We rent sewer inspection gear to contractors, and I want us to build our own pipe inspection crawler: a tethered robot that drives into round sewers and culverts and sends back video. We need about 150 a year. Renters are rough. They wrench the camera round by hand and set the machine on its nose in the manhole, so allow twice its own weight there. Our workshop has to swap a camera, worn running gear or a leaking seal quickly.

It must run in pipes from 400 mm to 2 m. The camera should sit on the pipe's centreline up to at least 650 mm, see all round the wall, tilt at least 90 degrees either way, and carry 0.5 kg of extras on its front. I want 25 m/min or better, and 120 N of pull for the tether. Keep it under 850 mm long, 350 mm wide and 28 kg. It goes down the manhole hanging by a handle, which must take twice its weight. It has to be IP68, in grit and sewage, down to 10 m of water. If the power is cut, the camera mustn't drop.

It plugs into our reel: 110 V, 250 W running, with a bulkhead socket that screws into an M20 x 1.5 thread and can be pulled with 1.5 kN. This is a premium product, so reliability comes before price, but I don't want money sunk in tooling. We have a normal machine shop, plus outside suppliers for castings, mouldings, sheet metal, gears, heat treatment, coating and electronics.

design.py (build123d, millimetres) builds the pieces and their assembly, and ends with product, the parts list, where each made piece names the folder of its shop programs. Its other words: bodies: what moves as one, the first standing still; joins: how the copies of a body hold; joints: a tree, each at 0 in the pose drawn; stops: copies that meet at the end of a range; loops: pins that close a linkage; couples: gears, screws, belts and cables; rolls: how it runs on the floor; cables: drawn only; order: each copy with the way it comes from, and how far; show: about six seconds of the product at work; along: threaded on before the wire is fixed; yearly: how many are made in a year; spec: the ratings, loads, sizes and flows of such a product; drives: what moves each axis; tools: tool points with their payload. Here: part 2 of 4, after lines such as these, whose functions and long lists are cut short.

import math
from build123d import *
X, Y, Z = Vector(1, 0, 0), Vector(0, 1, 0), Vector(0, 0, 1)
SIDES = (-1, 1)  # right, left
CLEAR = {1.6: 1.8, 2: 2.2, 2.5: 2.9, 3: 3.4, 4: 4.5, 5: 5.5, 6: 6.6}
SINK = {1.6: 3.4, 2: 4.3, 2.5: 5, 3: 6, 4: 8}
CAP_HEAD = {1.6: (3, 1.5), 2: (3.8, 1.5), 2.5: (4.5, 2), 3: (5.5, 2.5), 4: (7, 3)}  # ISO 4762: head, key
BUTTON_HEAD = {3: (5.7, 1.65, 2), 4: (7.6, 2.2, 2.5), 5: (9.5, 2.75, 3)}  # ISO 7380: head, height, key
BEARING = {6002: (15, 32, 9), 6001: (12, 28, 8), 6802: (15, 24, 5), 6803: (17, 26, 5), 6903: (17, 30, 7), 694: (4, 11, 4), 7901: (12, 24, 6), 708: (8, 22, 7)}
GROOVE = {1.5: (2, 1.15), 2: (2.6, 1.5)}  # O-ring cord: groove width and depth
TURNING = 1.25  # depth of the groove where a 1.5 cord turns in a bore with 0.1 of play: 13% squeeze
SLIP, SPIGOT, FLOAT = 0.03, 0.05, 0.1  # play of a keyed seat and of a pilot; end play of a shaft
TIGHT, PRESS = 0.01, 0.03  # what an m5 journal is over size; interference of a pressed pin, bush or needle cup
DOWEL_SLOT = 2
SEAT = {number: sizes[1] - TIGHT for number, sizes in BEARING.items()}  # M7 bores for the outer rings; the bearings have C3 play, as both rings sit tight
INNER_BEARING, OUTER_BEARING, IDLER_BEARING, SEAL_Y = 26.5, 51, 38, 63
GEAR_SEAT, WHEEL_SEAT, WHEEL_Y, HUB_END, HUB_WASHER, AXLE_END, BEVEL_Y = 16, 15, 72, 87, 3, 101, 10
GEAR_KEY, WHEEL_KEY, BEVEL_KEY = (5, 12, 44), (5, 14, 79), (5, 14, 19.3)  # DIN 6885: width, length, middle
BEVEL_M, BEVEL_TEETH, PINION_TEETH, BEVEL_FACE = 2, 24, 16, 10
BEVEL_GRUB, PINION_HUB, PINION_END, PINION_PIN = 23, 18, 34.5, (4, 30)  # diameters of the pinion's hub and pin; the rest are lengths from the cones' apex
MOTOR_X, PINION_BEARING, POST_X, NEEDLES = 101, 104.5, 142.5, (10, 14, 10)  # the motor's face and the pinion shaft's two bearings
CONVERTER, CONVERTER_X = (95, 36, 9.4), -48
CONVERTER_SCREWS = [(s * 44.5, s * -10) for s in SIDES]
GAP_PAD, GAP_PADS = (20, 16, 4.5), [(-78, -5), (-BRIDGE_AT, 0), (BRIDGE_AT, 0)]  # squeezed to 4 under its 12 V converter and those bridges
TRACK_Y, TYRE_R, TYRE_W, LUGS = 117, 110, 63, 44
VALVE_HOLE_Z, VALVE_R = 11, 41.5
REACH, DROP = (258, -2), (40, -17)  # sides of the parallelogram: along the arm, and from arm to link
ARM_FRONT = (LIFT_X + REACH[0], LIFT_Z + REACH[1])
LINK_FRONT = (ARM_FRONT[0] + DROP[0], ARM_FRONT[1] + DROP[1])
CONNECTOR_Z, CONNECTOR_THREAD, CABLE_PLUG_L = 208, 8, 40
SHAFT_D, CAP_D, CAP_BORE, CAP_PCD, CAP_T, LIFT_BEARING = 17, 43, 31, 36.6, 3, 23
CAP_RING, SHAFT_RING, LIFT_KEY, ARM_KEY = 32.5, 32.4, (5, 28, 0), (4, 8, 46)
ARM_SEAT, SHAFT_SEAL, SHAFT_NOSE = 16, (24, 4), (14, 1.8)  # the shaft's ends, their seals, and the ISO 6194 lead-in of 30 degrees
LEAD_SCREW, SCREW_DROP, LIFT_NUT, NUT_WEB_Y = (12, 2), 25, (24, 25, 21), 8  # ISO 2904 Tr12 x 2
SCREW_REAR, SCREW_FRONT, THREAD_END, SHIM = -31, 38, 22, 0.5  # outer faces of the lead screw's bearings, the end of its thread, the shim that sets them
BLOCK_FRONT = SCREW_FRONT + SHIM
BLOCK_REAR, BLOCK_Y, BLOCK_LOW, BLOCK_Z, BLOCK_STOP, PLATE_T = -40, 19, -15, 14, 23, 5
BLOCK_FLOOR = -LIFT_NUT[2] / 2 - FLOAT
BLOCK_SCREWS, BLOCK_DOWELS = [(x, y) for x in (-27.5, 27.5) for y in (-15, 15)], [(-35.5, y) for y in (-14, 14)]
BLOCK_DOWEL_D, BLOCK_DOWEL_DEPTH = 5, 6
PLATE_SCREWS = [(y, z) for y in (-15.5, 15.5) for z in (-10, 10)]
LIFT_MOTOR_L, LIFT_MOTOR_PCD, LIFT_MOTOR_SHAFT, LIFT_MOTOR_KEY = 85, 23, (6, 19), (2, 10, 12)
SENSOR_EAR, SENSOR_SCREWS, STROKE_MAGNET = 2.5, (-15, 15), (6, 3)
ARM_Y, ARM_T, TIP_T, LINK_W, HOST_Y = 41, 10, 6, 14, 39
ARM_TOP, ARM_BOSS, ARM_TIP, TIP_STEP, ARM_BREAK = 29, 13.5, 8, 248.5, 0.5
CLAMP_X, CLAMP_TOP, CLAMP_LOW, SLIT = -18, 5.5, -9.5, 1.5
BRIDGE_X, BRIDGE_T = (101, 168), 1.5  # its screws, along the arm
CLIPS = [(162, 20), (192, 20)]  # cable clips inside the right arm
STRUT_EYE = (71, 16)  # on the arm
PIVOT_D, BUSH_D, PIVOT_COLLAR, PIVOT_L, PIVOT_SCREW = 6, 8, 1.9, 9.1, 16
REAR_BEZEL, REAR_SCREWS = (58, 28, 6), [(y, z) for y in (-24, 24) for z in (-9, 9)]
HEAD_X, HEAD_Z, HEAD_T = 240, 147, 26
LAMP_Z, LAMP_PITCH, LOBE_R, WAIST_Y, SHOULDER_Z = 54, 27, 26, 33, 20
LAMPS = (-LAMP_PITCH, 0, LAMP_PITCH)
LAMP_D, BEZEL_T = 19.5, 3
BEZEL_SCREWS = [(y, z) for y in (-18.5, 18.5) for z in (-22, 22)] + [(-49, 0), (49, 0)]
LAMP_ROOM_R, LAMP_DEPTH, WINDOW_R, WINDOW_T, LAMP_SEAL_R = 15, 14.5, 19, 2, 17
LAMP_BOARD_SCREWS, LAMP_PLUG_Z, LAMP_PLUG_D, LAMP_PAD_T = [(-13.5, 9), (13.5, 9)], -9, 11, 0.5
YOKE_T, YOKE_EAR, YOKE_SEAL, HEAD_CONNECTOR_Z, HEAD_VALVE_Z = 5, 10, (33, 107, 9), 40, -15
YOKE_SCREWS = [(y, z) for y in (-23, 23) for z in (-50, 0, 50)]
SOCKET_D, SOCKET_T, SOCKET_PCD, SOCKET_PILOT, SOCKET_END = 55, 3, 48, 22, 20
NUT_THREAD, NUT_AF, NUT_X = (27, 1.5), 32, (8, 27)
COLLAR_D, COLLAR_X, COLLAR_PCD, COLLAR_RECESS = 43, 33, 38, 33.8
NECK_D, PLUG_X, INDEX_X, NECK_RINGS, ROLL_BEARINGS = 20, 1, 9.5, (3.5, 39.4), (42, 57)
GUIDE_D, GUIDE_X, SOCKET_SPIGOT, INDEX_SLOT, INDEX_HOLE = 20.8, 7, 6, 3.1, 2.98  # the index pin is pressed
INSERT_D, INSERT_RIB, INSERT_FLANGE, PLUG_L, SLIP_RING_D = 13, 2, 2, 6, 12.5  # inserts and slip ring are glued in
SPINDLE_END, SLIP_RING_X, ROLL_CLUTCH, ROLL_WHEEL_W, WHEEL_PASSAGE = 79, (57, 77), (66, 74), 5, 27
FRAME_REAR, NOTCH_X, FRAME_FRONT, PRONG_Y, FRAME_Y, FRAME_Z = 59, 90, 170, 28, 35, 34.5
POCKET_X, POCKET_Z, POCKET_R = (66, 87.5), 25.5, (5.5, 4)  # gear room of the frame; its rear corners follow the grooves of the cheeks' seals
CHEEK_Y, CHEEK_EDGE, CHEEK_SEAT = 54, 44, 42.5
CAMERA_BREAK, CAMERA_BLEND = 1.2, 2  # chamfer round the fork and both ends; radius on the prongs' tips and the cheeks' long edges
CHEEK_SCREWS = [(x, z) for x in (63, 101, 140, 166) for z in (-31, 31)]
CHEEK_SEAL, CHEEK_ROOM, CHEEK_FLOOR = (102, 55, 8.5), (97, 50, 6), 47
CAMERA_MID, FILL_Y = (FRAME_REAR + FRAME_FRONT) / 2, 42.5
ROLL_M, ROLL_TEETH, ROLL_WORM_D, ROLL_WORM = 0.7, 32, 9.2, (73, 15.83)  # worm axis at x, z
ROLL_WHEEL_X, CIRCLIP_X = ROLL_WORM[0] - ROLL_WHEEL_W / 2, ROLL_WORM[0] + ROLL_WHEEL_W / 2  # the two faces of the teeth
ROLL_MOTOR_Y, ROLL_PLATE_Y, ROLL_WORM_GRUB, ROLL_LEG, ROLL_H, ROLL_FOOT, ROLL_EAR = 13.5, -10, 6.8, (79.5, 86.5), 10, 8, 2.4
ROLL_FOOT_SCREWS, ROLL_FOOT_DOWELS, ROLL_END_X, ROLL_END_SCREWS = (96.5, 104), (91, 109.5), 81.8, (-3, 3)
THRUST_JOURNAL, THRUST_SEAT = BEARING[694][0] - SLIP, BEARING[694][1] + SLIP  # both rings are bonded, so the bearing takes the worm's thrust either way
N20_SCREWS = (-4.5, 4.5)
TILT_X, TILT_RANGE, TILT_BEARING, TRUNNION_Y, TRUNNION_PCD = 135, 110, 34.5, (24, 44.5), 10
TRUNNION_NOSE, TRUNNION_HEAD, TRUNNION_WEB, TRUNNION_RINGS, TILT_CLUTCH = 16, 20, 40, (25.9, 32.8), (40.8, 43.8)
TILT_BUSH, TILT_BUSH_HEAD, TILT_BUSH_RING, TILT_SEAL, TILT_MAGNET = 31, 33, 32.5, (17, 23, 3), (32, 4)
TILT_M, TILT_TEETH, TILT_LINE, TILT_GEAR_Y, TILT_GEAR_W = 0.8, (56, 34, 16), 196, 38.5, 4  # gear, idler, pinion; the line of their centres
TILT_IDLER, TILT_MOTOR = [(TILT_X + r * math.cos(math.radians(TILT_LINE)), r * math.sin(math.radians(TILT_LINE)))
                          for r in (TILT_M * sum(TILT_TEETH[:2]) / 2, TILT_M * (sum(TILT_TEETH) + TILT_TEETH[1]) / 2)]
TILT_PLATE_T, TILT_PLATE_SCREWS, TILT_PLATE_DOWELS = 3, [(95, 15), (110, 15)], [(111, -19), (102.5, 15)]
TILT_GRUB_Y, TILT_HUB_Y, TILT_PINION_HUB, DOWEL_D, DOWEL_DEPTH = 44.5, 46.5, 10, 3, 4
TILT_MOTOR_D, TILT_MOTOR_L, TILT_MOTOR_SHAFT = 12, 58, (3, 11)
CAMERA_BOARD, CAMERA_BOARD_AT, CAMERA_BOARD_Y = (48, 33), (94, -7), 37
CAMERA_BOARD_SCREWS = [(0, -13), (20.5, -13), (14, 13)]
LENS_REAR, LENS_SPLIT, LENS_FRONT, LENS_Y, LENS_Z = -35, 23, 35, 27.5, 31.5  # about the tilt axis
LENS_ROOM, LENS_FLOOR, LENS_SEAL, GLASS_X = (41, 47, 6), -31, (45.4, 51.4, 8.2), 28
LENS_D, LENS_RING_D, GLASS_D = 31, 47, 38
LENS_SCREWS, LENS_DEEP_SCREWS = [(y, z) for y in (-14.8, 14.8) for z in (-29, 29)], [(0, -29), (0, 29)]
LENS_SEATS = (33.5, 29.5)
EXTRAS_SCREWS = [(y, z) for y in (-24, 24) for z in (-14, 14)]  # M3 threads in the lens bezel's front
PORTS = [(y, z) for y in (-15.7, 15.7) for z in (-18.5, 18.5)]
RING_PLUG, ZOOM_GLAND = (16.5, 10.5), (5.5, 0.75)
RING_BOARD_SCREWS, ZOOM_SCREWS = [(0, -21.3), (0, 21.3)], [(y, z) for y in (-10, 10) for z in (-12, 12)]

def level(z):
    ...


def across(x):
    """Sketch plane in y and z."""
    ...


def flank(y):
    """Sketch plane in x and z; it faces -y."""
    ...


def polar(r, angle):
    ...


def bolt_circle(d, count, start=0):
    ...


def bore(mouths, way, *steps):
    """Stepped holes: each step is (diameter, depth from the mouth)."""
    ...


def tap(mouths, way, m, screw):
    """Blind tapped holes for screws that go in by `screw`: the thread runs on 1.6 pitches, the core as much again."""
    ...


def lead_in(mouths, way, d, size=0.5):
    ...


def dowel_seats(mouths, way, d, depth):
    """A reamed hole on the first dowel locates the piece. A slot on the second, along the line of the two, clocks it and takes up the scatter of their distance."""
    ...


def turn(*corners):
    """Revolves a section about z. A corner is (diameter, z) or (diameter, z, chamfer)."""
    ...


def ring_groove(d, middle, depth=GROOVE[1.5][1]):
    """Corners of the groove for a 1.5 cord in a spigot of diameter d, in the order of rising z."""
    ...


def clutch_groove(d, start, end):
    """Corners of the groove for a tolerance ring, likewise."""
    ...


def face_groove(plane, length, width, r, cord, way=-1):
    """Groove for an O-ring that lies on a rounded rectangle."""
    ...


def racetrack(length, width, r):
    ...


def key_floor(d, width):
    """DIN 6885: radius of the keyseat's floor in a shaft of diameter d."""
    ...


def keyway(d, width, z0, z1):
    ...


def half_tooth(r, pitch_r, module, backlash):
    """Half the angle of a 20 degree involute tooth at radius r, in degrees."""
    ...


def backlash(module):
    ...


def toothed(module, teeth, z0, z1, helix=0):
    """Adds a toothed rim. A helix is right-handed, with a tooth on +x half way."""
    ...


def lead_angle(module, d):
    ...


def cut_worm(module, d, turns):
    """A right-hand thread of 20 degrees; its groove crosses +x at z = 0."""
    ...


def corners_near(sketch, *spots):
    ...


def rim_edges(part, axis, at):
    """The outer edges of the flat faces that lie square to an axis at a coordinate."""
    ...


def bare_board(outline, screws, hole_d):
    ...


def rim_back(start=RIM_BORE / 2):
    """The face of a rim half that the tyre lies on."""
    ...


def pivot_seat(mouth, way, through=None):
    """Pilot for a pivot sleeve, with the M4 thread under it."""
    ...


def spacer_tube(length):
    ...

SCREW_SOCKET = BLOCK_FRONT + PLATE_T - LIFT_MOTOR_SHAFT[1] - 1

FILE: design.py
SCREW_KEYWAY = BLOCK_FRONT + PLATE_T - LIFT_MOTOR_KEY[2] - (LIFT_MOTOR_KEY[1] - LIFT_MOTOR_KEY[0]) / 2 - 0.5


def make_lift_screw():
    """Its lead of 3.3 degrees locks itself. The gearmotor's keyed shaft floats in its front end, and so gives torque and takes no thrust."""
    (d, lead), rear, front = LEAD_SCREW, SCREW_REAR + BEARING[708][2], SCREW_FRONT - BEARING[7901][2]
    relief, collar = d - lead - 0.7, THREAD_END + 1.5 * lead
    with BuildPart() as screw:
        turn((0, SCREW_REAR), (8, SCREW_REAR, 0.5), (8, rear), (d, rear, 0.8), (d, THREAD_END), (relief, THREAD_END), (relief, collar),
             (15, collar), (15, front), (12, front), (12, SCREW_FRONT, 0.5), (0, SCREW_FRONT))
        bore([(0, 0, SCREW_FRONT)], -Z, (LIFT_MOTOR_SHAFT[0] + FLOAT, SCREW_FRONT - SCREW_SOCKET))
        keyway(LIFT_MOTOR_SHAFT[0], LIFT_MOTOR_KEY[0], SCREW_KEYWAY, SCREW_FRONT)
        bore([(0, 0, SCREW_KEYWAY)], X, (LIFT_MOTOR_KEY[0] + 1, d))  # run-out of the keyway
    return screw.part


def make_screw_block():
    """Carries the lead screw's two angular contact bearings, face to face; the front one slides in its seat (H7), for the shim to set them.
    The nut runs on its floor and stops on its walls; origin on the screw's axis under the lift shaft."""
    height = BLOCK_Z - BLOCK_LOW
    with BuildPart() as block:
        with Locations((BLOCK_REAR, 0, BLOCK_LOW)):
            Box(BLOCK_FRONT - BLOCK_REAR, 2 * BLOCK_Y, height, align=(Align.MIN, Align.CENTER, Align.MIN))
        with BuildSketch(level(BLOCK_FLOOR)):
            Rectangle(2 * BLOCK_STOP, 2 * BLOCK_Y)
        extrude(amount=height, mode=Mode.SUBTRACT)
        mouth, span, (_, seat, width) = [(BLOCK_FRONT, 0, 0)], BLOCK_FRONT - SCREW_REAR, BEARING[7901]
        bore(mouth, -X, (seat, width + 3 * SHIM), (23, span - BEARING[708][2]), (SEAT[708], span), (18, BLOCK_FRONT - BLOCK_REAR))
        lead_in(mouth, -X, seat, 0.2)
        bore([(x, y, BLOCK_LOW) for x, y in BLOCK_SCREWS], Z, (CLEAR[4], height))
        dowel_seats([(x, y, BLOCK_Z) for x, y in BLOCK_DOWELS], -Z, BLOCK_DOWEL_D, BLOCK_DOWEL_DEPTH)
        bore([(x, 0, BLOCK_LOW) for x in SENSOR_SCREWS], Z, (2, 5))
        tap([(BLOCK_FRONT, y, z) for y, z in PLATE_SCREWS], -X, 3, 5)
    return block.part


def make_lift_motor_plate():
    with BuildPart() as plate:
        with BuildSketch(across(0)):
            RectangleRounded(2 * BLOCK_Y, 2 * BLOCK_Z, 2)
        extrude(amount=PLATE_T)
        bore([(0, 0, 0)], X, (16.5, PLATE_T))
        bore([(0, y, z) for y, z in bolt_circle(LIFT_MOTOR_PCD, 4, 45)], X, (SINK[2.5], 3), (CLEAR[2.5], PLATE_T))
        bore([(0, y, z) for y, z in PLATE_SCREWS], X, (CLEAR[3], PLATE_T))
    return plate.part


def make_upper_arm(s):
    """Cranked arm with a slit clamp; origin on the lift shaft, s = -1 for the right one."""
    inner, outer, out = s * ARM_Y, s * (ARM_Y + ARM_T), Y * s
    knees = [(74, ARM_TOP), (188, ARM_TOP), (178, 10.5), (91, 10.5)]
    tip_top, tip_low = [Vector(REACH) + Vector(polar(ARM_TIP, a)) for a in (72, 255)]
    with BuildPart() as arm:
        with BuildSketch(flank(inner)) as outline:
            with BuildLine():
                Polyline(polar(ARM_BOSS, 102), *knees[:2], tip_top)
                ThreePointArc(tip_top, (REACH[0] + ARM_TIP, REACH[1]), tip_low)
                Polyline(tip_low, *knees[2:], polar(ARM_BOSS, 285))
                ThreePointArc(polar(ARM_BOSS, 285), (-ARM_BOSS, 0), polar(ARM_BOSS, 102))
            make_face()
            fillet(corners_near(outline, *knees), 40)
            with Locations((CLAMP_X - 5, CLAMP_LOW)):
                Rectangle(20, CLAMP_TOP - CLAMP_LOW, align=Align.MIN)
        extrude(amount=-s * ARM_T)
        with BuildSketch(flank(outer)):
            with Locations((TIP_STEP, REACH[1])):
                Rectangle(30, 40, align=(Align.MIN, Align.CENTER))
        extrude(amount=s * (ARM_T - TIP_T), mode=Mode.SUBTRACT)
        chamfer(rim_edges(arm, Axis.Y, inner) + rim_edges(arm, Axis.Y, outer), ARM_BREAK)
        with BuildSketch(flank(inner)):
            Circle(ARM_SEAT / 2)
            Rectangle(30, SLIT, align=(Align.MAX, Align.CENTER))
            SlotCenterPoint((10, 0), (19, 0), ARM_KEY[0])
        extrude(amount=-s * ARM_T, mode=Mode.SUBTRACT)
        bore([(REACH[0], inner, REACH[1])], out, (BUSH_D, TIP_T))
        pivot_seat((STRUT_EYE[0], inner, STRUT_EYE[1]), out, through=ARM_T)
        middle = (inner + outer) / 2
        bore([(CLAMP_X, middle, CLAMP_TOP)], -Z, (CLEAR[4], CLAMP_TOP), (4, CLAMP_TOP - CLAMP_LOW))
        tap([(x, middle, ARM_TOP) for x in BRIDGE_X], -Z, 3, 6.5)
        if s < 0:
            tap([(x, inner, z) for x, z in CLIPS], out, 3, 5)
    return arm.part


def make_right_arm():
    return make_upper_arm(-1)


def make_left_arm():
    return make_upper_arm(1)


LINK_L = math.hypot(*REACH)


def make_link():
    with BuildPart() as link:
        with BuildSketch():
            with Locations((LINK_L / 2, 0)):
                SlotCenterToCenter(LINK_L, LINK_W)
        extrude(amount=TIP_T)
        chamfer(rim_edges(link, Axis.Z, 0) + rim_edges(link, Axis.Z, TIP_T), 0.5)
        bore([(0, 0, 0), (LINK_L, 0, 0)], Z, (BUSH_D, TIP_T))
    return link.part


BRIDGE_SCREWS = [(x, s * (ARM_Y + ARM_T / 2)) for x in BRIDGE_X for s in SIDES]


def make_bridge():
    with BuildPart() as bridge:
        with BuildSketch():
            with Locations((sum(BRIDGE_X) / 2, 0)):
                RectangleRounded(BRIDGE_X[1] - BRIDGE_X[0] + 12, 2 * (ARM_Y + ARM_T), 2)
        extrude(amount=BRIDGE_T)
        bore([(x, y, 0) for x, y in BRIDGE_SCREWS], Z, (CLEAR[3], BRIDGE_T))
    return bridge.part


def make_pivot_sleeve():
    """The journal of every small pivot, clamped by an M4 screw; z = 0 is the face that carries it."""
    journal = PIVOT_D - SPIGOT
    with BuildPart() as sleeve:
        turn((4.2, -1.8), (PIVOT_D - SLIP, -1.8, 0.3), (PIVOT_D - SLIP, 0), (9, 0), (9, PIVOT_COLLAR), (journal, PIVOT_COLLAR), (journal, PIVOT_L, 0.3), (4.2, PIVOT_L))
    return sleeve.part


def make_rear_bezel():
    """Frames the rear camera's window; z = 0 lies on the lift housing."""
    length, height, thick = REAR_BEZEL
    with BuildPart() as bezel:
        with BuildSketch():
            RectangleRounded(length, height, 4)
        extrude(amount=thick)
        chamfer(rim_edges(bezel, Axis.Z, thick), 0.8)
        bore([(0, 0, 0)], Z, (18.1, 4), (14, thick))
        face_groove(level(0), 22.5, 22.5, 11.25, 1.5, way=1)
        bore([(x, y, 0) for x, y in REAR_SCREWS], Z, (CLEAR[3], thick))
    return bezel.part


# ================================================================ light head
SOCKET_SCREWS = bolt_circle(SOCKET_PCD, 6, 30)


def lamp_outline(r):
    return racetrack(2 * (LAMP_PITCH + r), 2 * r, r)


def make_light_head():
    """Two lamp lobes on a waist; origin on the camera axis in the front face."""
    link_x, link_z = LINK_FRONT[0] - HEAD_X, LINK_FRONT[1] - HEAD_Z
    with BuildPart() as head:
        with BuildSketch(across(0)) as outline:
            with Locations((0, -LAMP_Z), (0, LAMP_Z)):
                add(lamp_outline(LOBE_R))
            Rectangle(2 * WAIST_Y, 2 * LAMP_Z)
            with Locations((0, SHOULDER_Z)):
                Rectangle(2 * HOST_Y, LAMP_Z - SHOULDER_Z, align=(Align.CENTER, Align.MIN))
            fillet(corners_near(outline, *[(s * WAIST_Y, LOBE_R - LAMP_Z) for s in SIDES]), 10)
            fillet(corners_near(outline, *[(s * y, z) for s in SIDES for y, z in ((WAIST_Y, SHOULDER_Z), (HOST_Y, LAMP_Z - LOBE_R))]), 4)
        extrude(amount=-HEAD_T)
        chamfer(rim_edges(head, Axis.X, 0), 0.6)
        with BuildSketch(across(-HEAD_T)):  # room for the links under the upper lobe
            with Locations(*[(s * (HOST_Y + 15), link_z - 5) for s in SIDES]):
                RectangleRounded(30, 28, 3)
        extrude(amount=HEAD_T - 5, mode=Mode.SUBTRACT)
        for s in SIDES:
            for r, depth in ((WINDOW_R + 0.2, WINDOW_T), (LAMP_ROOM_R, LAMP_DEPTH)):
                with BuildSketch(across(0)):
                    with Locations((0, s * LAMP_Z)):
                        add(lamp_outline(r))
                extrude(amount=-depth, mode=Mode.SUBTRACT)
            face_groove(across(-WINDOW_T).shift_origin((-WINDOW_T, 0, s * LAMP_Z)), 2 * (LAMP_PITCH + LAMP_SEAL_R), 2 * LAMP_SEAL_R, LAMP_SEAL_R, 1.5)
            tap([(0, y, s * LAMP_Z + z) for y, z in BEZEL_SCREWS], -X, 2.5, 5)
            tap([(-LAMP_DEPTH, y, s * (LAMP_Z + z)) for y, z in LAMP_BOARD_SCREWS], -X, 2.5, 4.4 - LAMP_PAD_T)
            bore([(-LAMP_DEPTH, 0, s * (LAMP_Z + LAMP_PLUG_Z))], -X, (LAMP_PLUG_D, 6))
            pivot_seat((link_x, s * HOST_Y, link_z), Y * -s)
        for height, depth in ((YOKE_SEAL[1] - 5, 8), (66, 16)):  # wiring room
            with BuildSketch(across(-HEAD_T)):
                RectangleRounded(YOKE_SEAL[0] - 5, height, 6.5)
            extrude(amount=depth, mode=Mode.SUBTRACT)
        face_groove(across(-HEAD_T), *YOKE_SEAL, 1.5, way=1)
        tap([(-HEAD_T, y, z) for y, z in YOKE_SCREWS], X, 4, 7)
        bore([(0, 0, 0)], -X, (SOCKET_PILOT, SOCKET_SPIGOT + INSERT_FLANGE), (15, 12))
        lead_in([(0, 0, 0)], -X, SOCKET_PILOT)
        tap([(0, y, z) for y, z in SOCKET_SCREWS], -X, 3, 5)
    return head.part


def make_head_yoke():
    """The light head's back cover, with two windowed ears for the upper arms."""
    back = -HEAD_T - YOKE_T
    x, z = ARM_FRONT[0] - HEAD_X, ARM_FRONT[1] - HEAD_Z
    top, ear_top, ear_low = z + 16, Vector(x, z) + Vector(polar(8.5, 107)), Vector(x, z) + Vector(polar(8.5, 240))
    with BuildPart() as yoke:
        with BuildSketch(across(back)) as plate:
            with Locations((0, top)):
                Rectangle(2 * WAIST_Y - 4, 2 * top - 4, align=(Align.CENTER, Align.MAX))
                Rectangle(2 * HOST_Y, top - SHOULDER_Z, align=(Align.CENTER, Align.MAX))
            fillet(plate.vertices().group_by(Axis.Y)[0], 8)
            fillet(corners_near(plate, *[(s * (WAIST_Y - 2), SHOULDER_Z) for s in SIDES]), 5)
        extrude(amount=YOKE_T)
        for s in SIDES:
            with BuildSketch(flank(s * HOST_Y)):
                with BuildLine():
                    Polyline(ear_low, (back, SHOULDER_Z + 4), (back, top), ear_top)
                    ThreePointArc(ear_top, (x - 8.5, z), ear_low)
                make_face()
                with BuildSketch(mode=Mode.SUBTRACT) as window:
                    Polygon((x + 7, z + 2), (back - 1.5, z - 12), (back - 1.5, z + 10), align=None)
                    fillet(window.vertices(), 2.5)
            extrude(amount=s * YOKE_EAR)
            chamfer(yoke.faces().sort_by(Axis.Y)[0 if s < 0 else -1].inner_wires()[0].edges(), 0.8)
            pivot_seat((x, s * HOST_Y, z), Y * -s, through=YOKE_EAR)
        bore([(back, y, z) for y, z in YOKE_SCREWS], X, (CLEAR[4], YOKE_T))
        bore([(back, 0, HEAD_CONNECTOR_Z)], X, (12, YOKE_T))  # M12 x 1.5 for the head cable's connector
        bore([(back, 0, HEAD_VALVE_Z)], X, (8, YOKE_T))  # M8 x 1 fill valve
    return yoke.part


def make_lamp_bezel():
    with BuildPart() as bezel:
        extrude(lamp_outline(LOBE_R - 0.3), amount=BEZEL_T)
        chamfer(rim_edges(bezel, Axis.Z, BEZEL_T), 0.8)
        lamps = [(x, 0, BEZEL_T) for x in LAMPS]
        bore(lamps, -Z, (LAMP_D, BEZEL_T))
        lead_in(lamps, -Z, LAMP_D, 0.8)
        bore([(x, y, 0) for x, y in BEZEL_SCREWS], Z, (CLEAR[2.5], BEZEL_T))
    return bezel.part


def make_lamp_window():
    with BuildPart() as window:
        extrude(lamp_outline(WINDOW_R), amount=WINDOW_T)
    return window.part


def make_lamp_board():
    return bare_board(lamp_outline(LAMP_ROOM_R - 0.5), LAMP_BOARD_SCREWS, 2.7)


def make_lamp_pad():
    """Self-adhesive glass-cloth silicone heat pad of 3 W/mK: it insulates the copper on the lamp board's back from the light head, and is notched for the plug."""
    with BuildPart() as pad:
        with BuildSketch():
            add(lamp_outline(LAMP_ROOM_R - 0.5))
            SlotCenterPoint((0, -LAMP_ROOM_R), (0, LAMP_PLUG_Z), LAMP_PLUG_D, mode=Mode.SUBTRACT)
        extrude(amount=LAMP_PAD_T)
        bore([(x, y, 0) for x, y in LAMP_BOARD_SCREWS], Z, (CLEAR[3], LAMP_PAD_T))
    return pad.part


def insert_notch(start, end):
    """Takes the rib that clocks a contact insert to the index pin."""
    bore([(0, INSERT_D / 2, start)], Z, (INSERT_RIB + SPIGOT, end - start))


def make_camera_socket():
    """Flanged socket with the coupling thread. The spindle's index pin finds the slot 12 from home, the nut its thread at 8.5, and the contacts meet at 4.5;
    the O-ring passes the slot untouched, in the wider guide."""
    spigot, thread, insert, floor = SOCKET_PILOT - SPIGOT, NUT_THREAD[0], INSERT_D + SPIGOT, PLUG_X - 0.5
    with BuildPart() as socket:
        turn((insert, -SOCKET_SPIGOT), (spigot, -SOCKET_SPIGOT, 0.6), *ring_groove(spigot, -3), (spigot, 0), (SOCKET_D, 0), (SOCKET_D, SOCKET_T, 0.5), (39, SOCKET_T), (39, 7.5, 0.8),
             (24.8, 7.5), (24.8, 10), (thread, 10), (thread, SOCKET_END, 1), (GUIDE_D, SOCKET_END, 0.5), (GUIDE_D, GUIDE_X - 0.5), (NECK_D, GUIDE_X - 1.5),
             (NECK_D, floor), (insert, floor))
        bore([(x, y, 0) for x, y in SOCKET_SCREWS], Z, (CLEAR[3], SOCKET_T))
        insert_notch(-SOCKET_SPIGOT, floor)
        with BuildSketch(flank(0)):
            with Locations((0, SOCKET_END)):
                SlotCenterToCenter(2 * (SOCKET_END - INDEX_X + 0.2), INDEX_SLOT, rotation=90)
        extrude(amount=-thread, mode=Mode.SUBTRACT)
    return socket.part


# ================================================================ camera
COLLAR_SCREWS, TRUNNION_SCREWS = bolt_circle(COLLAR_PCD, 6, 30), bolt_circle(TRUNNION_PCD, 3)


def make_coupling_nut():
    thread, (start, end), lip = NUT_THREAD[0], NUT_X, SOCKET_END + 3
    with BuildPart() as nut:
        turn((thread, start), (35.5, start, 1.5), (35.5, end, 1.5), (NECK_D + 0.4, end), (NECK_D + 0.4, lip), (thread + 0.4, lip), (thread + 0.4, lip - 2.5), (thread, lip - 2.5))
        with BuildSketch(level(start)):
            RegularPolygon(NUT_AF / 2, 6, major_radius=False)
        extrude(amount=end - start, mode=Mode.INTERSECT)
    return nut.part


def make_roll_spindle():
    """Hollow and fixed to the head: the plug insert sits in its nose, the slip ring in its front end."""
    nose, guide, insert, slip_ring = NECK_D - SPIGOT, GUIDE_D - SPIGOT, INSERT_D + SPIGOT, SLIP_RING_D + SPIGOT
    with BuildPart() as spindle:
        turn((insert, PLUG_X), (nose, PLUG_X, 0.6), *ring_groove(nose, NECK_RINGS[0]), (nose, GUIDE_X), (guide, GUIDE_X + 0.5), (guide, SOCKET_END),
             (24.5, SOCKET_END), (24.5, SOCKET_END + 3), (NECK_D, SOCKET_END + 3),
             *ring_groove(NECK_D, NECK_RINGS[1], TURNING), (NECK_D, ROLL_BEARINGS[0], 0.5), (SHAFT_D, ROLL_BEARINGS[0]), *clutch_groove(SHAFT_D, *ROLL_CLUTCH),
             (SHAFT_D, CIRCLIP_X), (16.2, CIRCLIP_X), (16.2, CIRCLIP_X + 1.1), (SHAFT_D, CIRCLIP_X + 1.1),
             (SHAFT_D, SPINDLE_END, 0.3), (slip_ring, SPINDLE_END), (slip_ring, SLIP_RING_X[0]), (9, SLIP_RING_X[0]), (9, PLUG_X + PLUG_L), (insert, PLUG_X + PLUG_L))
        insert_notch(PLUG_X, PLUG_X + PLUG_L)
        bore([(0, guide / 2, INDEX_X)], -Y, (INDEX_HOLE, 4))
    return spindle.part


def make_roll_collar():
    """Turns with the camera on two 6903 bearings, behind a 20 x 26 x 4 seal and the land for the spindle's O-ring."""
    seat, land, seal, shoulder = SEAT[6903], NECK_D + 0.1, COLLAR_X + 4, ROLL_BEARINGS[0]
    with BuildPart() as collar:
        turn((26, COLLAR_X, 0.5), (COLLAR_D, COLLAR_X, 0.3), (COLLAR_D, FRAME_REAR, 0.3), (seat, FRAME_REAR, 0.3), (seat, shoulder), (WHEEL_PASSAGE, shoulder),
             (WHEEL_PASSAGE, shoulder - 0.3), (land, shoulder - 0.3), (land, seal, 0.6), (26, seal))
        bore([(x, y, COLLAR_X) for x, y in COLLAR_SCREWS], Z, (CLEAR[2.5], FRAME_REAR - COLLAR_X))
    return collar.part


def make_roll_spacer():
    return spacer_tube(ROLL_BEARINGS[1] - ROLL_BEARINGS[0] - BEARING[6903][2])


def make_roll_wheel():
    """Stands still on the spindle while the camera's worm walks round it, and slips on its tolerance ring when the camera is wrenched."""
    # It is hobbed straight through, without a throat
    start = ROLL_BEARINGS[1] + BEARING[6903][2]
    with BuildPart() as wheel:
        toothed(ROLL_M, ROLL_TEETH, ROLL_WHEEL_X, CIRCLIP_X, lead_angle(ROLL_M, ROLL_WORM_D))
        turn((0, start), (19.8, start), (19.8, CIRCLIP_X), (0, CIRCLIP_X))
        bore([(0, 0, start)], Z, (SHAFT_D + SLIP, CIRCLIP_X - start))
        lead_in([(0, 0, start)], Z, SHAFT_D + SLIP, 0.4)
    return wheel.part


def make_roll_worm():
    tip, hub, end = ROLL_WORM_D + 2 * ROLL_M, 6.8, ROLL_MOTOR_Y - 4.5
    with BuildPart() as worm:
        turn((0, ROLL_PLATE_Y - 4), (THRUST_JOURNAL, ROLL_PLATE_Y - 4, 0.3), (THRUST_JOURNAL, ROLL_PLATE_Y), (5.4, ROLL_PLATE_Y), (5.4, -4.5),
             (tip, -4.5, 1), (tip, 4.5, 1), (hub, 4.5), (hub, end, 0.3), (0, end))
        cut_worm(ROLL_M, ROLL_WORM_D, 3)
        bore([(0, 0, end)], -Z, (3, 6))
        bore([(0, 0, ROLL_WORM_GRUB)], -X, (2, 4))
    return worm.part


def make_roll_bracket():
    """Foot on the frame's left face, leg into the gear room, ear for the gearmotor; z = 0 is the worm's height."""
    (rear, front), ear, worm_x = ROLL_LEG, ROLL_MOTOR_Y - ROLL_EAR, ROLL_WORM[0]
    toe, nose = ROLL_FOOT_DOWELS[1] + DOWEL_SLOT / 2 + DOWEL_D, worm_x - 6
    with BuildPart() as bracket:
        with BuildSketch(level(-ROLL_H / 2)):
            Polygon((rear, ROLL_PLATE_Y), (front, ROLL_PLATE_Y), (front, FRAME_Y), (toe, FRAME_Y), (toe, FRAME_Y + ROLL_FOOT), (rear + 1.5, FRAME_Y + ROLL_FOOT), (rear + 1.5, ROLL_MOTOR_Y),
                    (nose, ROLL_MOTOR_Y), (nose, ear), (rear + 1.5, ear), (rear + 1.5, ear - 4), (rear, ear - 6), align=None)
        extrude(amount=ROLL_H)
        bore([(worm_x, ear, 0)], Y, (4.1, ROLL_EAR))
        bore([(worm_x + x, ear, 0) for x in N20_SCREWS], Y, (CLEAR[1.6], ROLL_EAR))
        bore([(x, FRAME_Y, 0) for x in ROLL_FOOT_SCREWS], Y, (CLEAR[2.5], ROLL_FOOT))
        dowel_seats([(x, FRAME_Y, 0) for x in ROLL_FOOT_DOWELS], Y, DOWEL_D, ROLL_FOOT)
        tap([(ROLL_END_X, ROLL_PLATE_Y, z) for z in ROLL_END_SCREWS], Y, 2, 5)
    return bracket.part


def make_roll_end_plate():
    """Carries the 694 bearing at the worm's far end; origin on the worm's axis."""
    with BuildPart() as plate:
        with BuildSketch() as outline:
            with Locations((-6.7, 0)):
                Rectangle(ROLL_LEG[1] - ROLL_WORM[0] + 6.7, 14, align=(Align.MIN, Align.CENTER))
            fillet(outline.vertices().group_by(Axis.X)[0], 6)
            fillet(outline.vertices().group_by(Axis.X)[-1], 2)
        extrude(amount=5)
        bore([(0, 0, 0)], Z, (THRUST_SEAT, BEARING[694][2]), (9, 5))
        bore([(ROLL_END_X - ROLL_WORM[0], y, 0) for y in ROLL_END_SCREWS], Z, (CLEAR[2], 5))
    return plate.part

def make_camera_frame():
    """Fork: the gear room lies behind, the lens housing swings between the prongs."""
    with BuildPart() as frame:
        with BuildSketch(level(-FRAME_Z)) as fork:
            with Locations((CAMERA_MID, 0)):
                Rectangle(FRAME_FRONT - FRAME_REAR, 2 * FRAME_Y)
            with Locations((NOTCH_X, 0)):
                RectangleRounded(100, 2 * PRONG_Y, 4.2, align=(Align.MIN, Align.CENTER), mode=Mode.SUBTRACT)
            fillet(corners_near(fork, *[(FRAME_FRONT, s * PRONG_Y) for s in SIDES]), CAMERA_BLEND)
        extrude(amount=2 * FRAME_Z)
        chamfer([edge for s in SIDES for edge in rim_edges(frame, Axis.Z, s * FRAME_Z) if abs(edge.center().Y) < FRAME_Y - 1], CAMERA_BREAK)
        with BuildSketch(flank(0)) as room:
            with Locations((sum(POCKET_X) / 2, 0)):
                Rectangle(POCKET_X[1] - POCKET_X[0], 2 * POCKET_Z)
            for x, r in zip(POCKET_X, POCKET_R):
                fillet(corners_near(room, *[(x, s * POCKET_Z) for s in SIDES]), r)
        extrude(amount=FRAME_Y, both=True, mode=Mode.SUBTRACT)
        for s in SIDES:
            face_groove(flank(s * FRAME_Y).shift_origin((CAMERA_MID, s * FRAME_Y, 0)), *CHEEK_SEAL, 1.5, way=s)
            mouth = [(TILT_X, s * FRAME_Y, 0)]
            bore(mouth, Y * -s, (TILT_BUSH, FRAME_Y - PRONG_Y))
            lead_in(mouth, Y * -s, TILT_BUSH, 0.5)
            tap([(x, s * FRAME_Y, z) for x, z in CHEEK_SCREWS], Y * -s, 2.5, 4.5)
        tap([(x, -FRAME_Y, z) for x, z in TILT_PLATE_SCREWS], Y, 2.5, 4)
        bore([(TILT_IDLER[0], -FRAME_Y, TILT_IDLER[1])], Y, (CLEAR[3], 4.8))  # room for the idler stud's thread
        bore([(x, -FRAME_Y, z) for x, z in TILT_PLATE_DOWELS], Y, (DOWEL_D, TILT_PLATE_T))
        tap([(x, FRAME_Y, ROLL_WORM[1]) for x in ROLL_FOOT_SCREWS], -Y, 2.5, 4)
        bore([(x, FRAME_Y, ROLL_WORM[1]) for x in ROLL_FOOT_DOWELS], -Y, (DOWEL_D, DOWEL_DEPTH))
        tap([(CAMERA_BOARD_AT[0] + x, FRAME_Y, CAMERA_BOARD_AT[1] + z) for x, z in CAMERA_BOARD_SCREWS], -Y, 2, 4.4)
        _, seat, width = BEARING[6903]  # the collar's O-ring lies in a recess round the front roll bearing
        bore([(FRAME_REAR, 0, 0)], X, (COLLAR_RECESS, GROOVE[1.5][1]), (seat, ROLL_BEARINGS[1] + width - FRAME_REAR), (WHEEL_PASSAGE, POCKET_X[0] - FRAME_REAR))
        tap([(FRAME_REAR, y, z) for y, z in COLLAR_SCREWS], X, 2.5, 4)
    return frame.part


def make_cheek(s):
    """Barrel-faced cover of the frame's flank; the right one has the M8 x 1 fill port."""
    with BuildPart() as cheek:
        with BuildSketch(across(FRAME_REAR)) as section:
            with BuildLine():
                Polyline((s * CHEEK_EDGE, FRAME_Z), (s * FRAME_Y, FRAME_Z), (s * FRAME_Y, -FRAME_Z), (s * CHEEK_EDGE, -FRAME_Z))
                ThreePointArc((s * CHEEK_EDGE, -FRAME_Z), (s * CHEEK_Y, 0), (s * CHEEK_EDGE, FRAME_Z))
            make_face()
            fillet(corners_near(section, (s * CHEEK_EDGE, -FRAME_Z), (s * CHEEK_EDGE, FRAME_Z)), CAMERA_BLEND)
        extrude(amount=FRAME_FRONT - FRAME_REAR)
        chamfer([edge for x in (FRAME_REAR, FRAME_FRONT) for edge in rim_edges(cheek, Axis.X, x) if abs(edge.center().Y) > FRAME_Y + 1], CAMERA_BREAK)
        with BuildSketch(flank(s * FRAME_Y)):
            with Locations((CAMERA_MID, 0)):
                RectangleRounded(*CHEEK_ROOM)
        extrude(amount=-s * (CHEEK_FLOOR - FRAME_Y), mode=Mode.SUBTRACT)
        bore([(x, s * CHEEK_Y, z) for x, z in CHEEK_SCREWS], Y * -s, (SINK[2.5], CHEEK_Y - CHEEK_SEAT), (CLEAR[2.5], CHEEK_Y - FRAME_Y))
        if s < 0:
            bore([(FRAME_FRONT, s * FILL_Y, 0)], -X, (8, 8))
    return cheek.part


def make_right_cheek():
    return make_cheek(-1)


def make_left_cheek():
    return make_cheek(1)


def make_tilt_bush():
    """Stainless liner of a prong. From the water inward it holds a 17 x 23 x 3 seal that keeps grit out, the land for the trunnion's O-ring, and a 6803 bearing."""
    spigot, seat, land, (_, seal, width), end = TILT_BUSH + PRESS, SEAT[6803], SHAFT_D + 0.1, TILT_SEAL, TILT_BEARING + BEARING[6803][2]
    with BuildPart() as bush:
        turn((seal, PRONG_Y, 0.3), (spigot, PRONG_Y, 0.6), *ring_groove(spigot, TILT_BUSH_RING), (spigot, FRAME_Y), (TILT_BUSH_HEAD, FRAME_Y), (TILT_BUSH_HEAD, end, 0.3),
             (seat, end, 0.3), (seat, TILT_BEARING), (22, TILT_BEARING), (22, TILT_BEARING - 0.2), (land + 0.8, TILT_BEARING - 0.2), (land, TILT_BEARING - 1), (land, PRONG_Y + width),
             (seal, PRONG_Y + width))
    return bush.part


def make_trunnion():
    """Hollow for the wires. The O-ring on its nose seals in the lens housing and passes the tilt bush untouched; the other turns in that bush."""
    (start, end), nose, head, shoulder = TRUNNION_Y, TRUNNION_NOSE - SLIP, TRUNNION_HEAD - SLIP, TILT_BEARING + BEARING[6803][2]
    with BuildPart() as trunnion:
        turn((6, start, 0.4), (nose, start, 0.3), *ring_groove(nose, TRUNNION_RINGS[0]), (nose, LENS_Y), (SHAFT_D, LENS_Y + 0.6), *ring_groove(SHAFT_D, TRUNNION_RINGS[1], TURNING),
             (SHAFT_D, shoulder), (19.5, shoulder), (19.5, TRUNNION_WEB), (head, TRUNNION_WEB), *clutch_groove(head, *TILT_CLUTCH), (head, end, 0.3),
             (15, end, 0.3), (15, TRUNNION_WEB), (6, TRUNNION_WEB, 0.4))
        bore([(x, y, start) for x, y in TRUNNION_SCREWS], Z, (CLEAR[2], TRUNNION_WEB - start))
    return trunnion.part


def make_tilt_gear():
    """Dished over the tilt bush. It drives the trunnion through a tolerance ring, which slips when the lens is knocked."""
    with BuildPart() as gear:
        toothed(TILT_M, TILT_TEETH[0], TILT_GEAR_Y, TILT_GEAR_Y + TILT_GEAR_W)
        turn((0, TILT_GEAR_Y), (26, TILT_GEAR_Y), (26, TILT_HUB_Y, 0.5), (0, TILT_HUB_Y))
        bore([(0, 0, TILT_GEAR_Y)], Z, (TILT_BUSH_HEAD + 1, TRUNNION_WEB - TILT_GEAR_Y), (TRUNNION_HEAD, TRUNNION_Y[1] - TILT_GEAR_Y), (15.5, TILT_HUB_Y - TILT_GEAR_Y))
        lead_in([(0, 0, TRUNNION_WEB)], Z, TRUNNION_HEAD, 0.3)
    return gear.part


def make_tilt_idler():
    start, end = TILT_GEAR_Y - 0.4, TILT_GEAR_Y + TILT_GEAR_W + 0.4
    with BuildPart() as idler:
        toothed(TILT_M, TILT_TEETH[1], TILT_GEAR_Y, TILT_GEAR_Y + TILT_GEAR_W)
        turn((0, start), (10, start), (10, end), (0, end))
        bore([(0, 0, start)], Z, (4.05, end - start))
    return idler.part


def make_tilt_pinion():
    hub = TILT_GEAR_Y + TILT_GEAR_W
    with BuildPart() as pinion:
        toothed(TILT_M, TILT_TEETH[2], TILT_GEAR_Y, hub)
        turn((0, hub), (TILT_PINION_HUB, hub), (TILT_PINION_HUB, TILT_HUB_Y, 0.2), (0, TILT_HUB_Y))
        bore([(0, 0, TILT_GEAR_Y)], Z, (TILT_MOTOR_SHAFT[0], TILT_HUB_Y - TILT_GEAR_Y))
        bore([(0, 0, TILT_GRUB_Y)], -X, (2.5, TILT_PINION_HUB))
    return pinion.part


def make_tilt_plate():
    """Carries the tilt gearmotor and the idler's stud on the frame's right face."""
    motor_x, motor_y = TILT_MOTOR
    with BuildPart() as plate:
        with BuildSketch():
            with Locations((96, -1.5)):
                RectangleRounded(42, 44, 5)
        extrude(amount=TILT_PLATE_T)
        bore([(motor_x, motor_y, 0)], Z, (4.1, TILT_PLATE_T))
        bore([(motor_x, motor_y + y, TILT_PLATE_T) for y in N20_SCREWS], -Z, (SINK[1.6], 1.6), (CLEAR[1.6], TILT_PLATE_T))
        bore([(*TILT_IDLER, 0)], Z, (3, TILT_PLATE_T))
        dowel_seats([(x, y, 0) for x, y in TILT_PLATE_DOWELS], Z, DOWEL_D, TILT_PLATE_T)
        bore([(x, y, TILT_PLATE_T) for x, y in TILT_PLATE_SCREWS], -Z, (SINK[2.5], 1), (CLEAR[2.5], TILT_PLATE_T))
    return plate.part


def make_camera_board():
    return bare_board(racetrack(*CAMERA_BOARD, 2), [(x, -z) for x, z in CAMERA_BOARD_SCREWS], 2.2)


def make_lens_housing():
    """Box round the zoom module; origin on the tilt axis."""
    with BuildPart() as housing:
        with BuildSketch(flank(0)) as outline:
            with Locations((LENS_REAR, 0)):
                Rectangle(LENS_SPLIT - LENS_REAR, 2 * LENS_Z, align=(Align.MIN, Align.CENTER))
            fillet(outline.vertices().group_by(Axis.X)[0], 12)
        extrude(amount=LENS_Y, both=True)
        chamfer(rim_edges(housing, Axis.Y, LENS_Y) + rim_edges(housing, Axis.Y, -LENS_Y), 0.8)
        with BuildSketch(across(LENS_FLOOR)):
            RectangleRounded(*LENS_ROOM)
        extrude(amount=LENS_SPLIT - LENS_FLOOR, mode=Mode.SUBTRACT)
        face_groove(across(LENS_SPLIT), *LENS_SEAL, 1.5)
        tap([(LENS_SPLIT, y, z) for y, z in LENS_SCREWS + LENS_DEEP_SCREWS], -X, 2.5, 5.5)
        bore([(LENS_REAR, y, z) for y, z in ZOOM_SCREWS], X, ZOOM_GLAND, (3.2, LENS_FLOOR - LENS_REAR))
        for s in SIDES:
            bore([(0, s * LENS_Y, 0)], Y * -s, (TRUNNION_NOSE, LENS_Y - TRUNNION_Y[0]), (6, 8))
            lead_in([(0, s * LENS_Y, 0)], Y * -s, TRUNNION_NOSE, 0.5)
            bore([(x, s * LENS_Y, z) for x, z in (polar(TRUNNION_PCD / 2, TILT_LINE + a) for a in (0, 120, 240))], Y * -s, (2, 8))
    return housing.part


def make_lens_bezel():
    """Front of the lens housing: the window in a raised ring, four lamp ports, six screws, and four blind threads for extras."""
    with BuildPart() as bezel:
        with BuildSketch(across(LENS_SPLIT)) as outline:
            RectangleRounded(2 * LENS_Y, 2 * LENS_Z + 2, 6)
            with Locations((0, -26), (0, 26)):
                Circle(8)
            fillet([v for v in outline.vertices() if 1 < abs(v.X) < 8 and abs(v.Y) > LENS_Z], 6)
        extrude(amount=LENS_FRONT - LENS_SPLIT)
        chamfer(rim_edges(bezel, Axis.X, LENS_FRONT), 0.5)
        with BuildSketch(across(LENS_FRONT)):
            Circle(LENS_RING_D / 2)
        extrude(amount=1.5)
        chamfer(rim_edges(bezel, Axis.X, LENS_FRONT + 1.5), 1)
        front = [(LENS_FRONT + 1.5, 0, 0)]
        bore(front, -X, (LENS_D, 14))
        lead_in(front, -X, LENS_D, 1)
        with BuildSketch(across(LENS_SPLIT)):
            RectangleRounded(*LENS_ROOM)
        extrude(amount=GLASS_X - LENS_SPLIT, mode=Mode.SUBTRACT)
        bore([(GLASS_X, 0, 0)], X, (GLASS_D + 0.1, 3))
        face_groove(across(GLASS_X + 3), 35.5, 35.5, 17.75, 1.5, way=1)
        bore([(GLASS_X, y, z) for y, z in PORTS], X, (8.1, 4), (6.5, 10))
        tap([(GLASS_X, y, z) for y, z in RING_BOARD_SCREWS], X, 2, 3.4)
        tap([(LENS_FRONT, y, z) for y, z in EXTRAS_SCREWS], -X, 3, 5)
        for spots, seat in zip((LENS_SCREWS, LENS_DEEP_SCREWS), LENS_SEATS):
            bore([(LENS_FRONT, y, z) for y, z in spots], -X, (SINK[2.5], LENS_FRONT - seat), (CLEAR[2.5], LENS_FRONT - LENS_SPLIT))
    return bezel.part


def make_ring_board():
    with BuildSketch() as outline:
        RectangleRounded(LENS_ROOM[0] - 0.6, LENS_ROOM[1] - 0.6, LENS_ROOM[2] - 0.3)
        Circle(LENS_D / 2 - 0.5, mode=Mode.SUBTRACT)
    return bare_board(outline.sketch, RING_BOARD_SCREWS, 2.2)


# ================================================================ bought parts
def hex_socket(top, key, depth):
    with BuildSketch(level(top)) as socket:
        RegularPolygon(key / 2, 6, major_radius=False)
    extrude(socket.sketch, amount=depth, dir=-Z, mode=Mode.SUBTRACT)


def hexagon(flats, z0, z1):
    with BuildSketch(level(z0)) as section:
        RegularPolygon(flats / 2, 6, major_radius=False)
    extrude(section.sketch, amount=z1 - z0, dir=Z)


def cap_screw(m, length):
    head, key = CAP_HEAD[m]
    with BuildPart() as screw:
        turn((0, -length), (m, -length, 0.12 * m), (m, 0), (head, 0), (head, m, 0.08 * m), (0, m))
        hex_socket(m, key, 0.55 * m)
    return screw.part


def button_screw(m, length):
    head, height, key = BUTTON_HEAD[m]
    with BuildPart() as screw:
        with BuildSketch(Plane.XZ):
            with BuildLine():
                Polyline((0.62 * key, height), (0, height), (0, -length), (0.38 * m, -length), (m / 2, 0.12 * m - length), (m / 2, 0), (head / 2, 0), (head / 2, 0.15 * height))
                RadiusArc((head / 2, 0.15 * height), (0.62 * key, height), -0.6 * head)
            make_face()
        revolve(axis=Axis.Z)
        hex_socket(height, key, 0.6 * height)
    return screw.part


def flanged_button_screw(m, length):
    """ISO 7380-2."""
    plain = button_screw(m, length)
    with BuildPart() as screw:
        add(plain)
        turn((m, 0), (2.3 * m, 0), (2.3 * m, 0.23 * m, 0.06 * m), (m, 0.23 * m))
    return screw.part


def set_screw(m, length):
    with BuildPart() as screw:
        turn((0, -length), (m, -length, 0.12 * m), (m, 0), (0, 0))
        hex_socket(0, m / 2, 0.39 * length)
    return screw.part


def hex_bolt(m, length, flats, height):
    with BuildPart() as bolt:
        hexagon(flats, 0, height)
        with BuildPart(mode=Mode.INTERSECT):
            turn((0, 0), (1.16 * flats, 0, 0.07 * flats), (1.16 * flats, height, 0.07 * flats), (0, height))
        turn((0, -length), (m, -length, 0.1 * m), (m, 0), (0, 0))
    return bolt.part


def hex_nut(m, flats, height):
    with BuildPart() as nut:
        hexagon(flats, 0, height)
        with BuildPart(mode=Mode.INTERSECT):
            turn((m, 0), (1.16 * flats, 0, 0.07 * flats), (1.16 * flats, height, 0.07 * flats), (m, height))
    return nut.part


def lock_nut():
    """ISO 7040 M6."""
    with BuildPart() as nut:
        add(hex_nut(6, 10, 5.2))
        turn((6, 5.2), (9.4, 5.2), (9.4, 7, 0.7), (6, 7))
    return nut.part


def flange_nut():
    """DIN 6926 M8, with its nylon ring."""
    with BuildPart() as nut:
        add(hex_nut(8, 13, 7.2))
        turn((8, 0), (17.9, 0), (17.9, 1.2), (12.2, 2.4), (12.2, 9.4, 0.6), (8, 9.4))
    return nut.part


def ring(bore_d, d, length, edge=0):
    """Washers, spacers, glasses and pins."""
    with BuildPart() as part:
        turn((bore_d, 0), *[(d, z, edge) if edge else (d, z) for z in (0, length)], (bore_d, length))
    return part.part


def bearing_rings(number):
    d, outside, width = BEARING[number]
    split = d + 0.32 * (outside - d)
    return ring(d, split, width), ring(split + 0.1, outside, width, 0.3)


def angular_rings(number):
    """Angular contact bearing: the thrust goes from the bore ring's shoulder to the outer ring's, which lies at z = 0."""
    d, outside, width = BEARING[number]
    small, large, middle = d + 0.32 * (outside - d), d + 0.6 * (outside - d), width / 2
    with BuildPart() as inner:
        turn((d, 0), (small, 0), (small, middle), (large, middle), (large, width), (d, width))
    with BuildPart() as outer:
        turn((small + 0.1, 0), (outside, 0, 0.3), (outside, width, 0.3), (large + 0.1, width), (large + 0.1, middle), (small + 0.1, middle))
    return inner.part, outer.part


def lip_seal(shaft, d, width):
    """Radial shaft seal; its closed back lies on z = 0."""
    with BuildPart() as seal:
        turn((shaft, 0), (d, 0, 0.3), (d, width), (d - 2, width), (d - 2, 1.2), (shaft + 2.6, 1.2), (shaft + 2.6, width - 0.8), (shaft, width - 0.8), (shaft, width - 1.6), (shaft + 0.8, 1.5), (shaft, 0.6))
    return seal.part


def twin_lip_seal(shaft, d, width):
    """Two sprung lips back to back: one holds the gas in, the other the water out."""
    with BuildPart() as seal:
        add(lip_seal(shaft, d, width / 2 + 0.6).translate((0, 0, width / 2 - 0.6)))
        mirror(about=level(width / 2))
    return seal.part


def o_ring(d, cord=1.5):
    with BuildPart() as seal:
        Torus((d + cord) / 2, cord / 2)
    return seal.part


def laid_o_ring(outline, cord):
    """An O-ring as it lies in a groove of that centre line."""
    path = outline.face().outer_wire()
    with BuildPart() as seal:
        with BuildSketch(Plane(path @ 0, z_dir=path % 0)):
            Circle(cord / 2)
        sweep(path=path)
    return seal.part


def parallel_key(width, length, square=False):
    """DIN 6885 A, or B with square ends; it stands on x = 0, with its length along z."""
    with BuildPart() as key:
        with BuildSketch(across(0)):
            Rectangle(width, length) if square else SlotOverall(length, width, rotation=90)
        extrude(amount=width)
    return key.part


def tolerance_ring(bore_d, outside, width):
    """Split band of corrugated spring steel; its waves are left off"""
    with BuildPart() as band:
        turn((bore_d - 2 * TIGHT, 0), (outside + 2 * TIGHT, 0), (outside + 2 * TIGHT, width), (bore_d - 2 * TIGHT, width))
        Box(outside, 1, width, align=(Align.MIN, Align.CENTER, Align.MIN), mode=Mode.SUBTRACT)
    return band.part


def flanged_bush():
    with BuildPart() as bush:
        turn((PIVOT_D, 0), (BUSH_D + 0.04, 0, 0.3), (BUSH_D + 0.04, TIP_T), (11.5, TIP_T), (11.5, TIP_T + 1), (PIVOT_D, TIP_T + 1))
    return bush.part


def circlip():
    """17 x 1, with inverted lugs: its round rim passes under the roll worm."""
    with BuildPart() as clip:
        with BuildSketch():
            Circle(10.7)
            Circle(8.1, mode=Mode.SUBTRACT)
            with Locations(*[polar(9.4, 180 + s * 17) for s in SIDES]):
                Circle(0.75, mode=Mode.SUBTRACT)
            Rectangle(12, 2.5, align=(Align.MAX, Align.CENTER), mode=Mode.SUBTRACT)
        extrude(amount=1)
    return clip.part


def bulkhead_connector():
    """IEC 61076-2-101 M12, 8 ways, A-coded, potted, with an O-ring under its hexagon and tails behind."""
    with BuildPart() as connector:
        turn((0, -CONNECTOR_THREAD), (12, -CONNECTOR_THREAD, 0.8), (12, 13.5, 0.6), (0, 13.5))
        hexagon(15, 0, 3.5)
    return connector.part


def cable_plug():
    """Moulded end of the head cable, as it sits on its connector."""
    with BuildPart() as plug:
        turn((12, 5), (14.5, 5, 0.5), (14.5, 17, 0.5), (12.5, 17), (12.5, 31), (8, CABLE_PLUG_L), (0, CABLE_PLUG_L), (0, 13.5), (12, 13.5))
    return plug.part


def cable_clip():
    """P-clip, closed on the 5 mm cable; origin under its screw."""
    with BuildPart() as clip:
        with BuildSketch(across(-4)):
            with Locations((-7, 3.8)):
                Circle(3.8)
            with Locations((-7, 0)):
                Rectangle(11, 1, align=Align.MIN)
            with Locations((-7, 3.8)):
                Circle(2.5, mode=Mode.SUBTRACT)
        extrude(amount=8)
        bore([(0, 0, 0)], Z, (3.2, 1))
    return clip.part


def bevel_gear(teeth, mate, hub_d, hub_end):
    """Straight bevel blank with its teeth, a tooth on +x; the cones' apex is the origin."""
    cone = math.atan2(teeth, mate)
    pitch, rise = Vector(teeth, 0, mate) * (BEVEL_M / 2), Vector(math.cos(cone), 0, -math.sin(cone))
    small, virtual = 1 - BEVEL_FACE / pitch.length, pitch.X / math.cos(cone)
    tip, heel, toe = pitch + rise * BEVEL_M, pitch - rise * 2.2 * BEVEL_M, (pitch - rise * 1.7 * BEVEL_M) * small
    flank_points = []
    for h in (-1.25, -0.6, 0, 0.6, 1.15):
        spot = pitch + rise * h * BEVEL_M
        half = half_tooth(virtual + h * BEVEL_M, virtual, BEVEL_M, 1.5 * backlash(BEVEL_M)) / math.cos(cone)
        flank_points.append((spot, math.tan(math.radians(180 / teeth - half)) * spot.X))
    section = [p + Y * w for p, w in flank_points] + [p - Y * w for p, w in reversed(flank_points)]
    gap = Solid.make_loft([Wire.make_polygon([p * k for p in section]) for k in (0.9 * small, 1.1)], ruled=True)
    with BuildPart() as gear:
        turn((0, toe.Z), (2 * toe.X, toe.Z), (2 * tip.X * small, tip.Z * small), (2 * tip.X, tip.Z), (2 * heel.X, heel.Z), (hub_d, heel.Z), (hub_d, hub_end), (0, hub_end))
        add([gap.rotate(Axis.Z, (k + 0.5) * 360 / teeth) for k in range(teeth)], mode=Mode.SUBTRACT)
    return gear.part


def d_section(d):
    """A motor shaft with its flat on -x."""
    with BuildSketch() as section:
        Circle(d / 2)
        with Locations((0.5 - d / 2, 0)):
            Rectangle(d, d, align=(Align.MAX, Align.CENTER), mode=Mode.SUBTRACT)
    return section.sketch


def bevel_wheel():
    blank = bevel_gear(BEVEL_TEETH, PINION_TEETH, 25, INNER_BEARING)
    with BuildPart() as wheel:
        add(blank)
        bore([(0, 0, 0)], Z, (WHEEL_SEAT, INNER_BEARING))
        keyway(WHEEL_SEAT, BEVEL_KEY[0], 0, INNER_BEARING)
        bore([(0, 0, BEVEL_GRUB)], -Y, (4, 13))
    return wheel.part


def bevel_pinion():
    blank = bevel_gear(PINION_TEETH, BEVEL_TEETH, PINION_HUB, PINION_END)
    with BuildPart() as pinion:
        add(blank)
        bore([(0, 0, 0)], Z, (NEEDLES[0], PINION_END))
        bore([(0, -PINION_HUB / 2, PINION_PIN[1])], Y, (PINION_PIN[0], PINION_HUB))
    return pinion.part


def planetary_gearmotor(d, length, gearbox, pilot, shaft, pcd, m):
    """Case of a gearmotor with its encoder; the flange face lies on z = 0."""
    with BuildPart() as case:
        turn((0, -length), (d - 6, -length, 1), (d - 6, 8 - length), (d - 0.6, 8 - length, 1), (d - 0.6, -gearbox), (d, -gearbox), (d, 0, 0.5), (pilot, 0), (pilot, 2, 0.3), (0, 2))
        bore([(0, 0, 2)], -Z, (shaft + 0.04, 12))
        bore([(x, y, 0) for x, y in bolt_circle(pcd, 4, 45)], -Z, (m, 7))
    return case.part


def motor_shaft(d, length, inside=10):
    with BuildPart() as shaft:
        turn((0, -inside), (d, -inside), (d, 2), (0, 2))
        extrude(level(2) * d_section(d), amount=length - 2)
    return shaft.part


def keyed_motor_shaft(d, length, width, key_length, middle):
    """A gearmotor's shaft, with the key that it comes with."""
    key = parallel_key(width, key_length)
    with BuildPart() as shaft:
        turn((0, -10), (d, -10), (d, length, 0.5), (0, length))
        add(Pos(key_floor(d, width), 0, middle) * key)
    return shaft.part


def converter():
    with BuildPart() as case:
        with BuildSketch():
            RectangleRounded(*CONVERTER[:2], 2)
        extrude(amount=CONVERTER[2])
        bore([(x, y, 0) for x, y in CONVERTER_SCREWS], Z, (CLEAR[3], CONVERTER[2]))
    return case.part


def gap_pad():
    with BuildPart() as pad:
        Box(*GAP_PAD, align=(Align.CENTER, Align.CENTER, Align.MIN))
    return pad.part


def n20_gearmotor():
    """12 mm gearmotor with a magnetic encoder on its tail."""
    with BuildPart() as case:
        Box(12, 10, 9, align=(Align.CENTER, Align.CENTER, Align.MAX))
        with BuildSketch(level(-9)):
            Circle(6)
            Rectangle(12, 10, mode=Mode.INTERSECT)
        extrude(amount=-15)
        with BuildSketch(level(-24)):
            RectangleRounded(12, 10, 1)
        extrude(amount=-7)
        turn((0, 0), (4, 0), (4, 0.7), (0, 0.7))
        bore([(0, 0, 0.7)], -Z, (3.03, 5.7))
        bore([(x, 0, 0) for x in N20_SCREWS], -Z, (1.6, 3))
    return case.part


def tilt_gearmotor():
    """Four planetary stages, a coreless motor and a magnetic encoder; the flange has the holes and pilot of the roll's gearmotor."""
    d, length = TILT_MOTOR_D, TILT_MOTOR_L
    with BuildPart() as case:
        turn((0, -length), (d - 0.2, -length, 0.5), (d - 0.2, -length / 2), (d, -length / 2), (d, 0, 0.2), (4, 0), (4, 0.7), (0, 0.7))
        bore([(0, 0, 0.7)], -Z, (TILT_MOTOR_SHAFT[0] + SLIP, 5.7))
        bore([(x, 0, 0) for x in N20_SCREWS], -Z, (1.6, 4))
    return case.part


def tyre_section(sidewall, shoulder, crown):
    """Section of the tyre, given by the three arcs of one half."""
    with BuildSketch() as section:
        with BuildLine():
            for s in SIDES:
                Polyline((46, 0), (46, s * sidewall[0][1]), (sidewall[0][0], s * sidewall[0][1]))
                ThreePointArc(*[(r, s * z) for r, z in sidewall])
                ThreePointArc(*[(r, s * z) for r, z in (sidewall[-1], *shoulder)])
            ThreePointArc(shoulder[-1], (crown, 0), (shoulder[-1][0], -shoulder[-1][1]))
        make_face()
    return section.sketch


def pneumatic_tyre():
    """2.50-4 block tread with its inner tube, two ribs on each sidewall and the mould's seam round the crown; the moulding hairs are left off"""
    half, step = TYRE_W / 2, 360 / LUGS
    outside = tyre_section([(63, half - 4.5), (80, half), (97, half - 3.8)], [(103.4, 21), (107.7, 11.5)], TYRE_R - 0.4)
    under_tread = tyre_section([(63, half + 2), (84, half + 0.8), (95.3, half - 5.8)], [(100.4, 19), (104.2, 10.5)], TYRE_R - 3.6)
    back = rim_back(0)
    lip = back.vertices().sort_by(Axis.X)[-1]
    with BuildSketch() as dish:
        with BuildLine():
            add(back)
            Polyline(lip, (lip.X, 40), (0, 40), (0, 0))
        make_face()
    with BuildPart() as carcass:
        revolve(Plane.XZ * under_tread, Axis.Z)
    with BuildPart() as grooves:
        with BuildSketch(across(85)):
            Polygon((-2, 35), (-2, 18), (1.2, 12), (-1.2, 7), (1, 2), (2.8, 2), (2.6, 7), (5.8, 12), (2, 20), (2, 35), align=None)
            with Locations((6.8, 23)):
                Rectangle(2.4, 12, align=(Align.CENTER, Align.MIN))
        extrude(amount=TYRE_R - 84)
        add(carcass.part, mode=Mode.SUBTRACT)
    with BuildPart() as tyre:
        with BuildSketch(Plane.XZ):
            add(outside)
            with Locations(*[(81, s * (half - 0.3)) for s in SIDES]):
                Circle(0.9)
            with Locations(*[(85, s * (half - 0.5)) for s in SIDES], (TYRE_R - 0.5, 0)):
                Circle(0.5)
            add([dish.sketch, dish.sketch.mirror(Plane.XZ)], mode=Mode.SUBTRACT)
            with Locations((77.5, 0)):
                Ellipse(24, 21, mode=Mode.SUBTRACT)
        revolve(axis=Axis.Z)
        add([Rot(0, 0, (k + stagger) * step) * Rot(flip, 0, 0) * groove for k in range(LUGS) for flip, stagger in ((0, 0.2), (180, 0.7)) for groove in grooves.solids()], mode=Mode.SUBTRACT)
        bore([(VALVE_R, 0, VALVE_HOLE_Z)], X, (8, 20))
    return tyre.part


VALVE_LEAN = 8
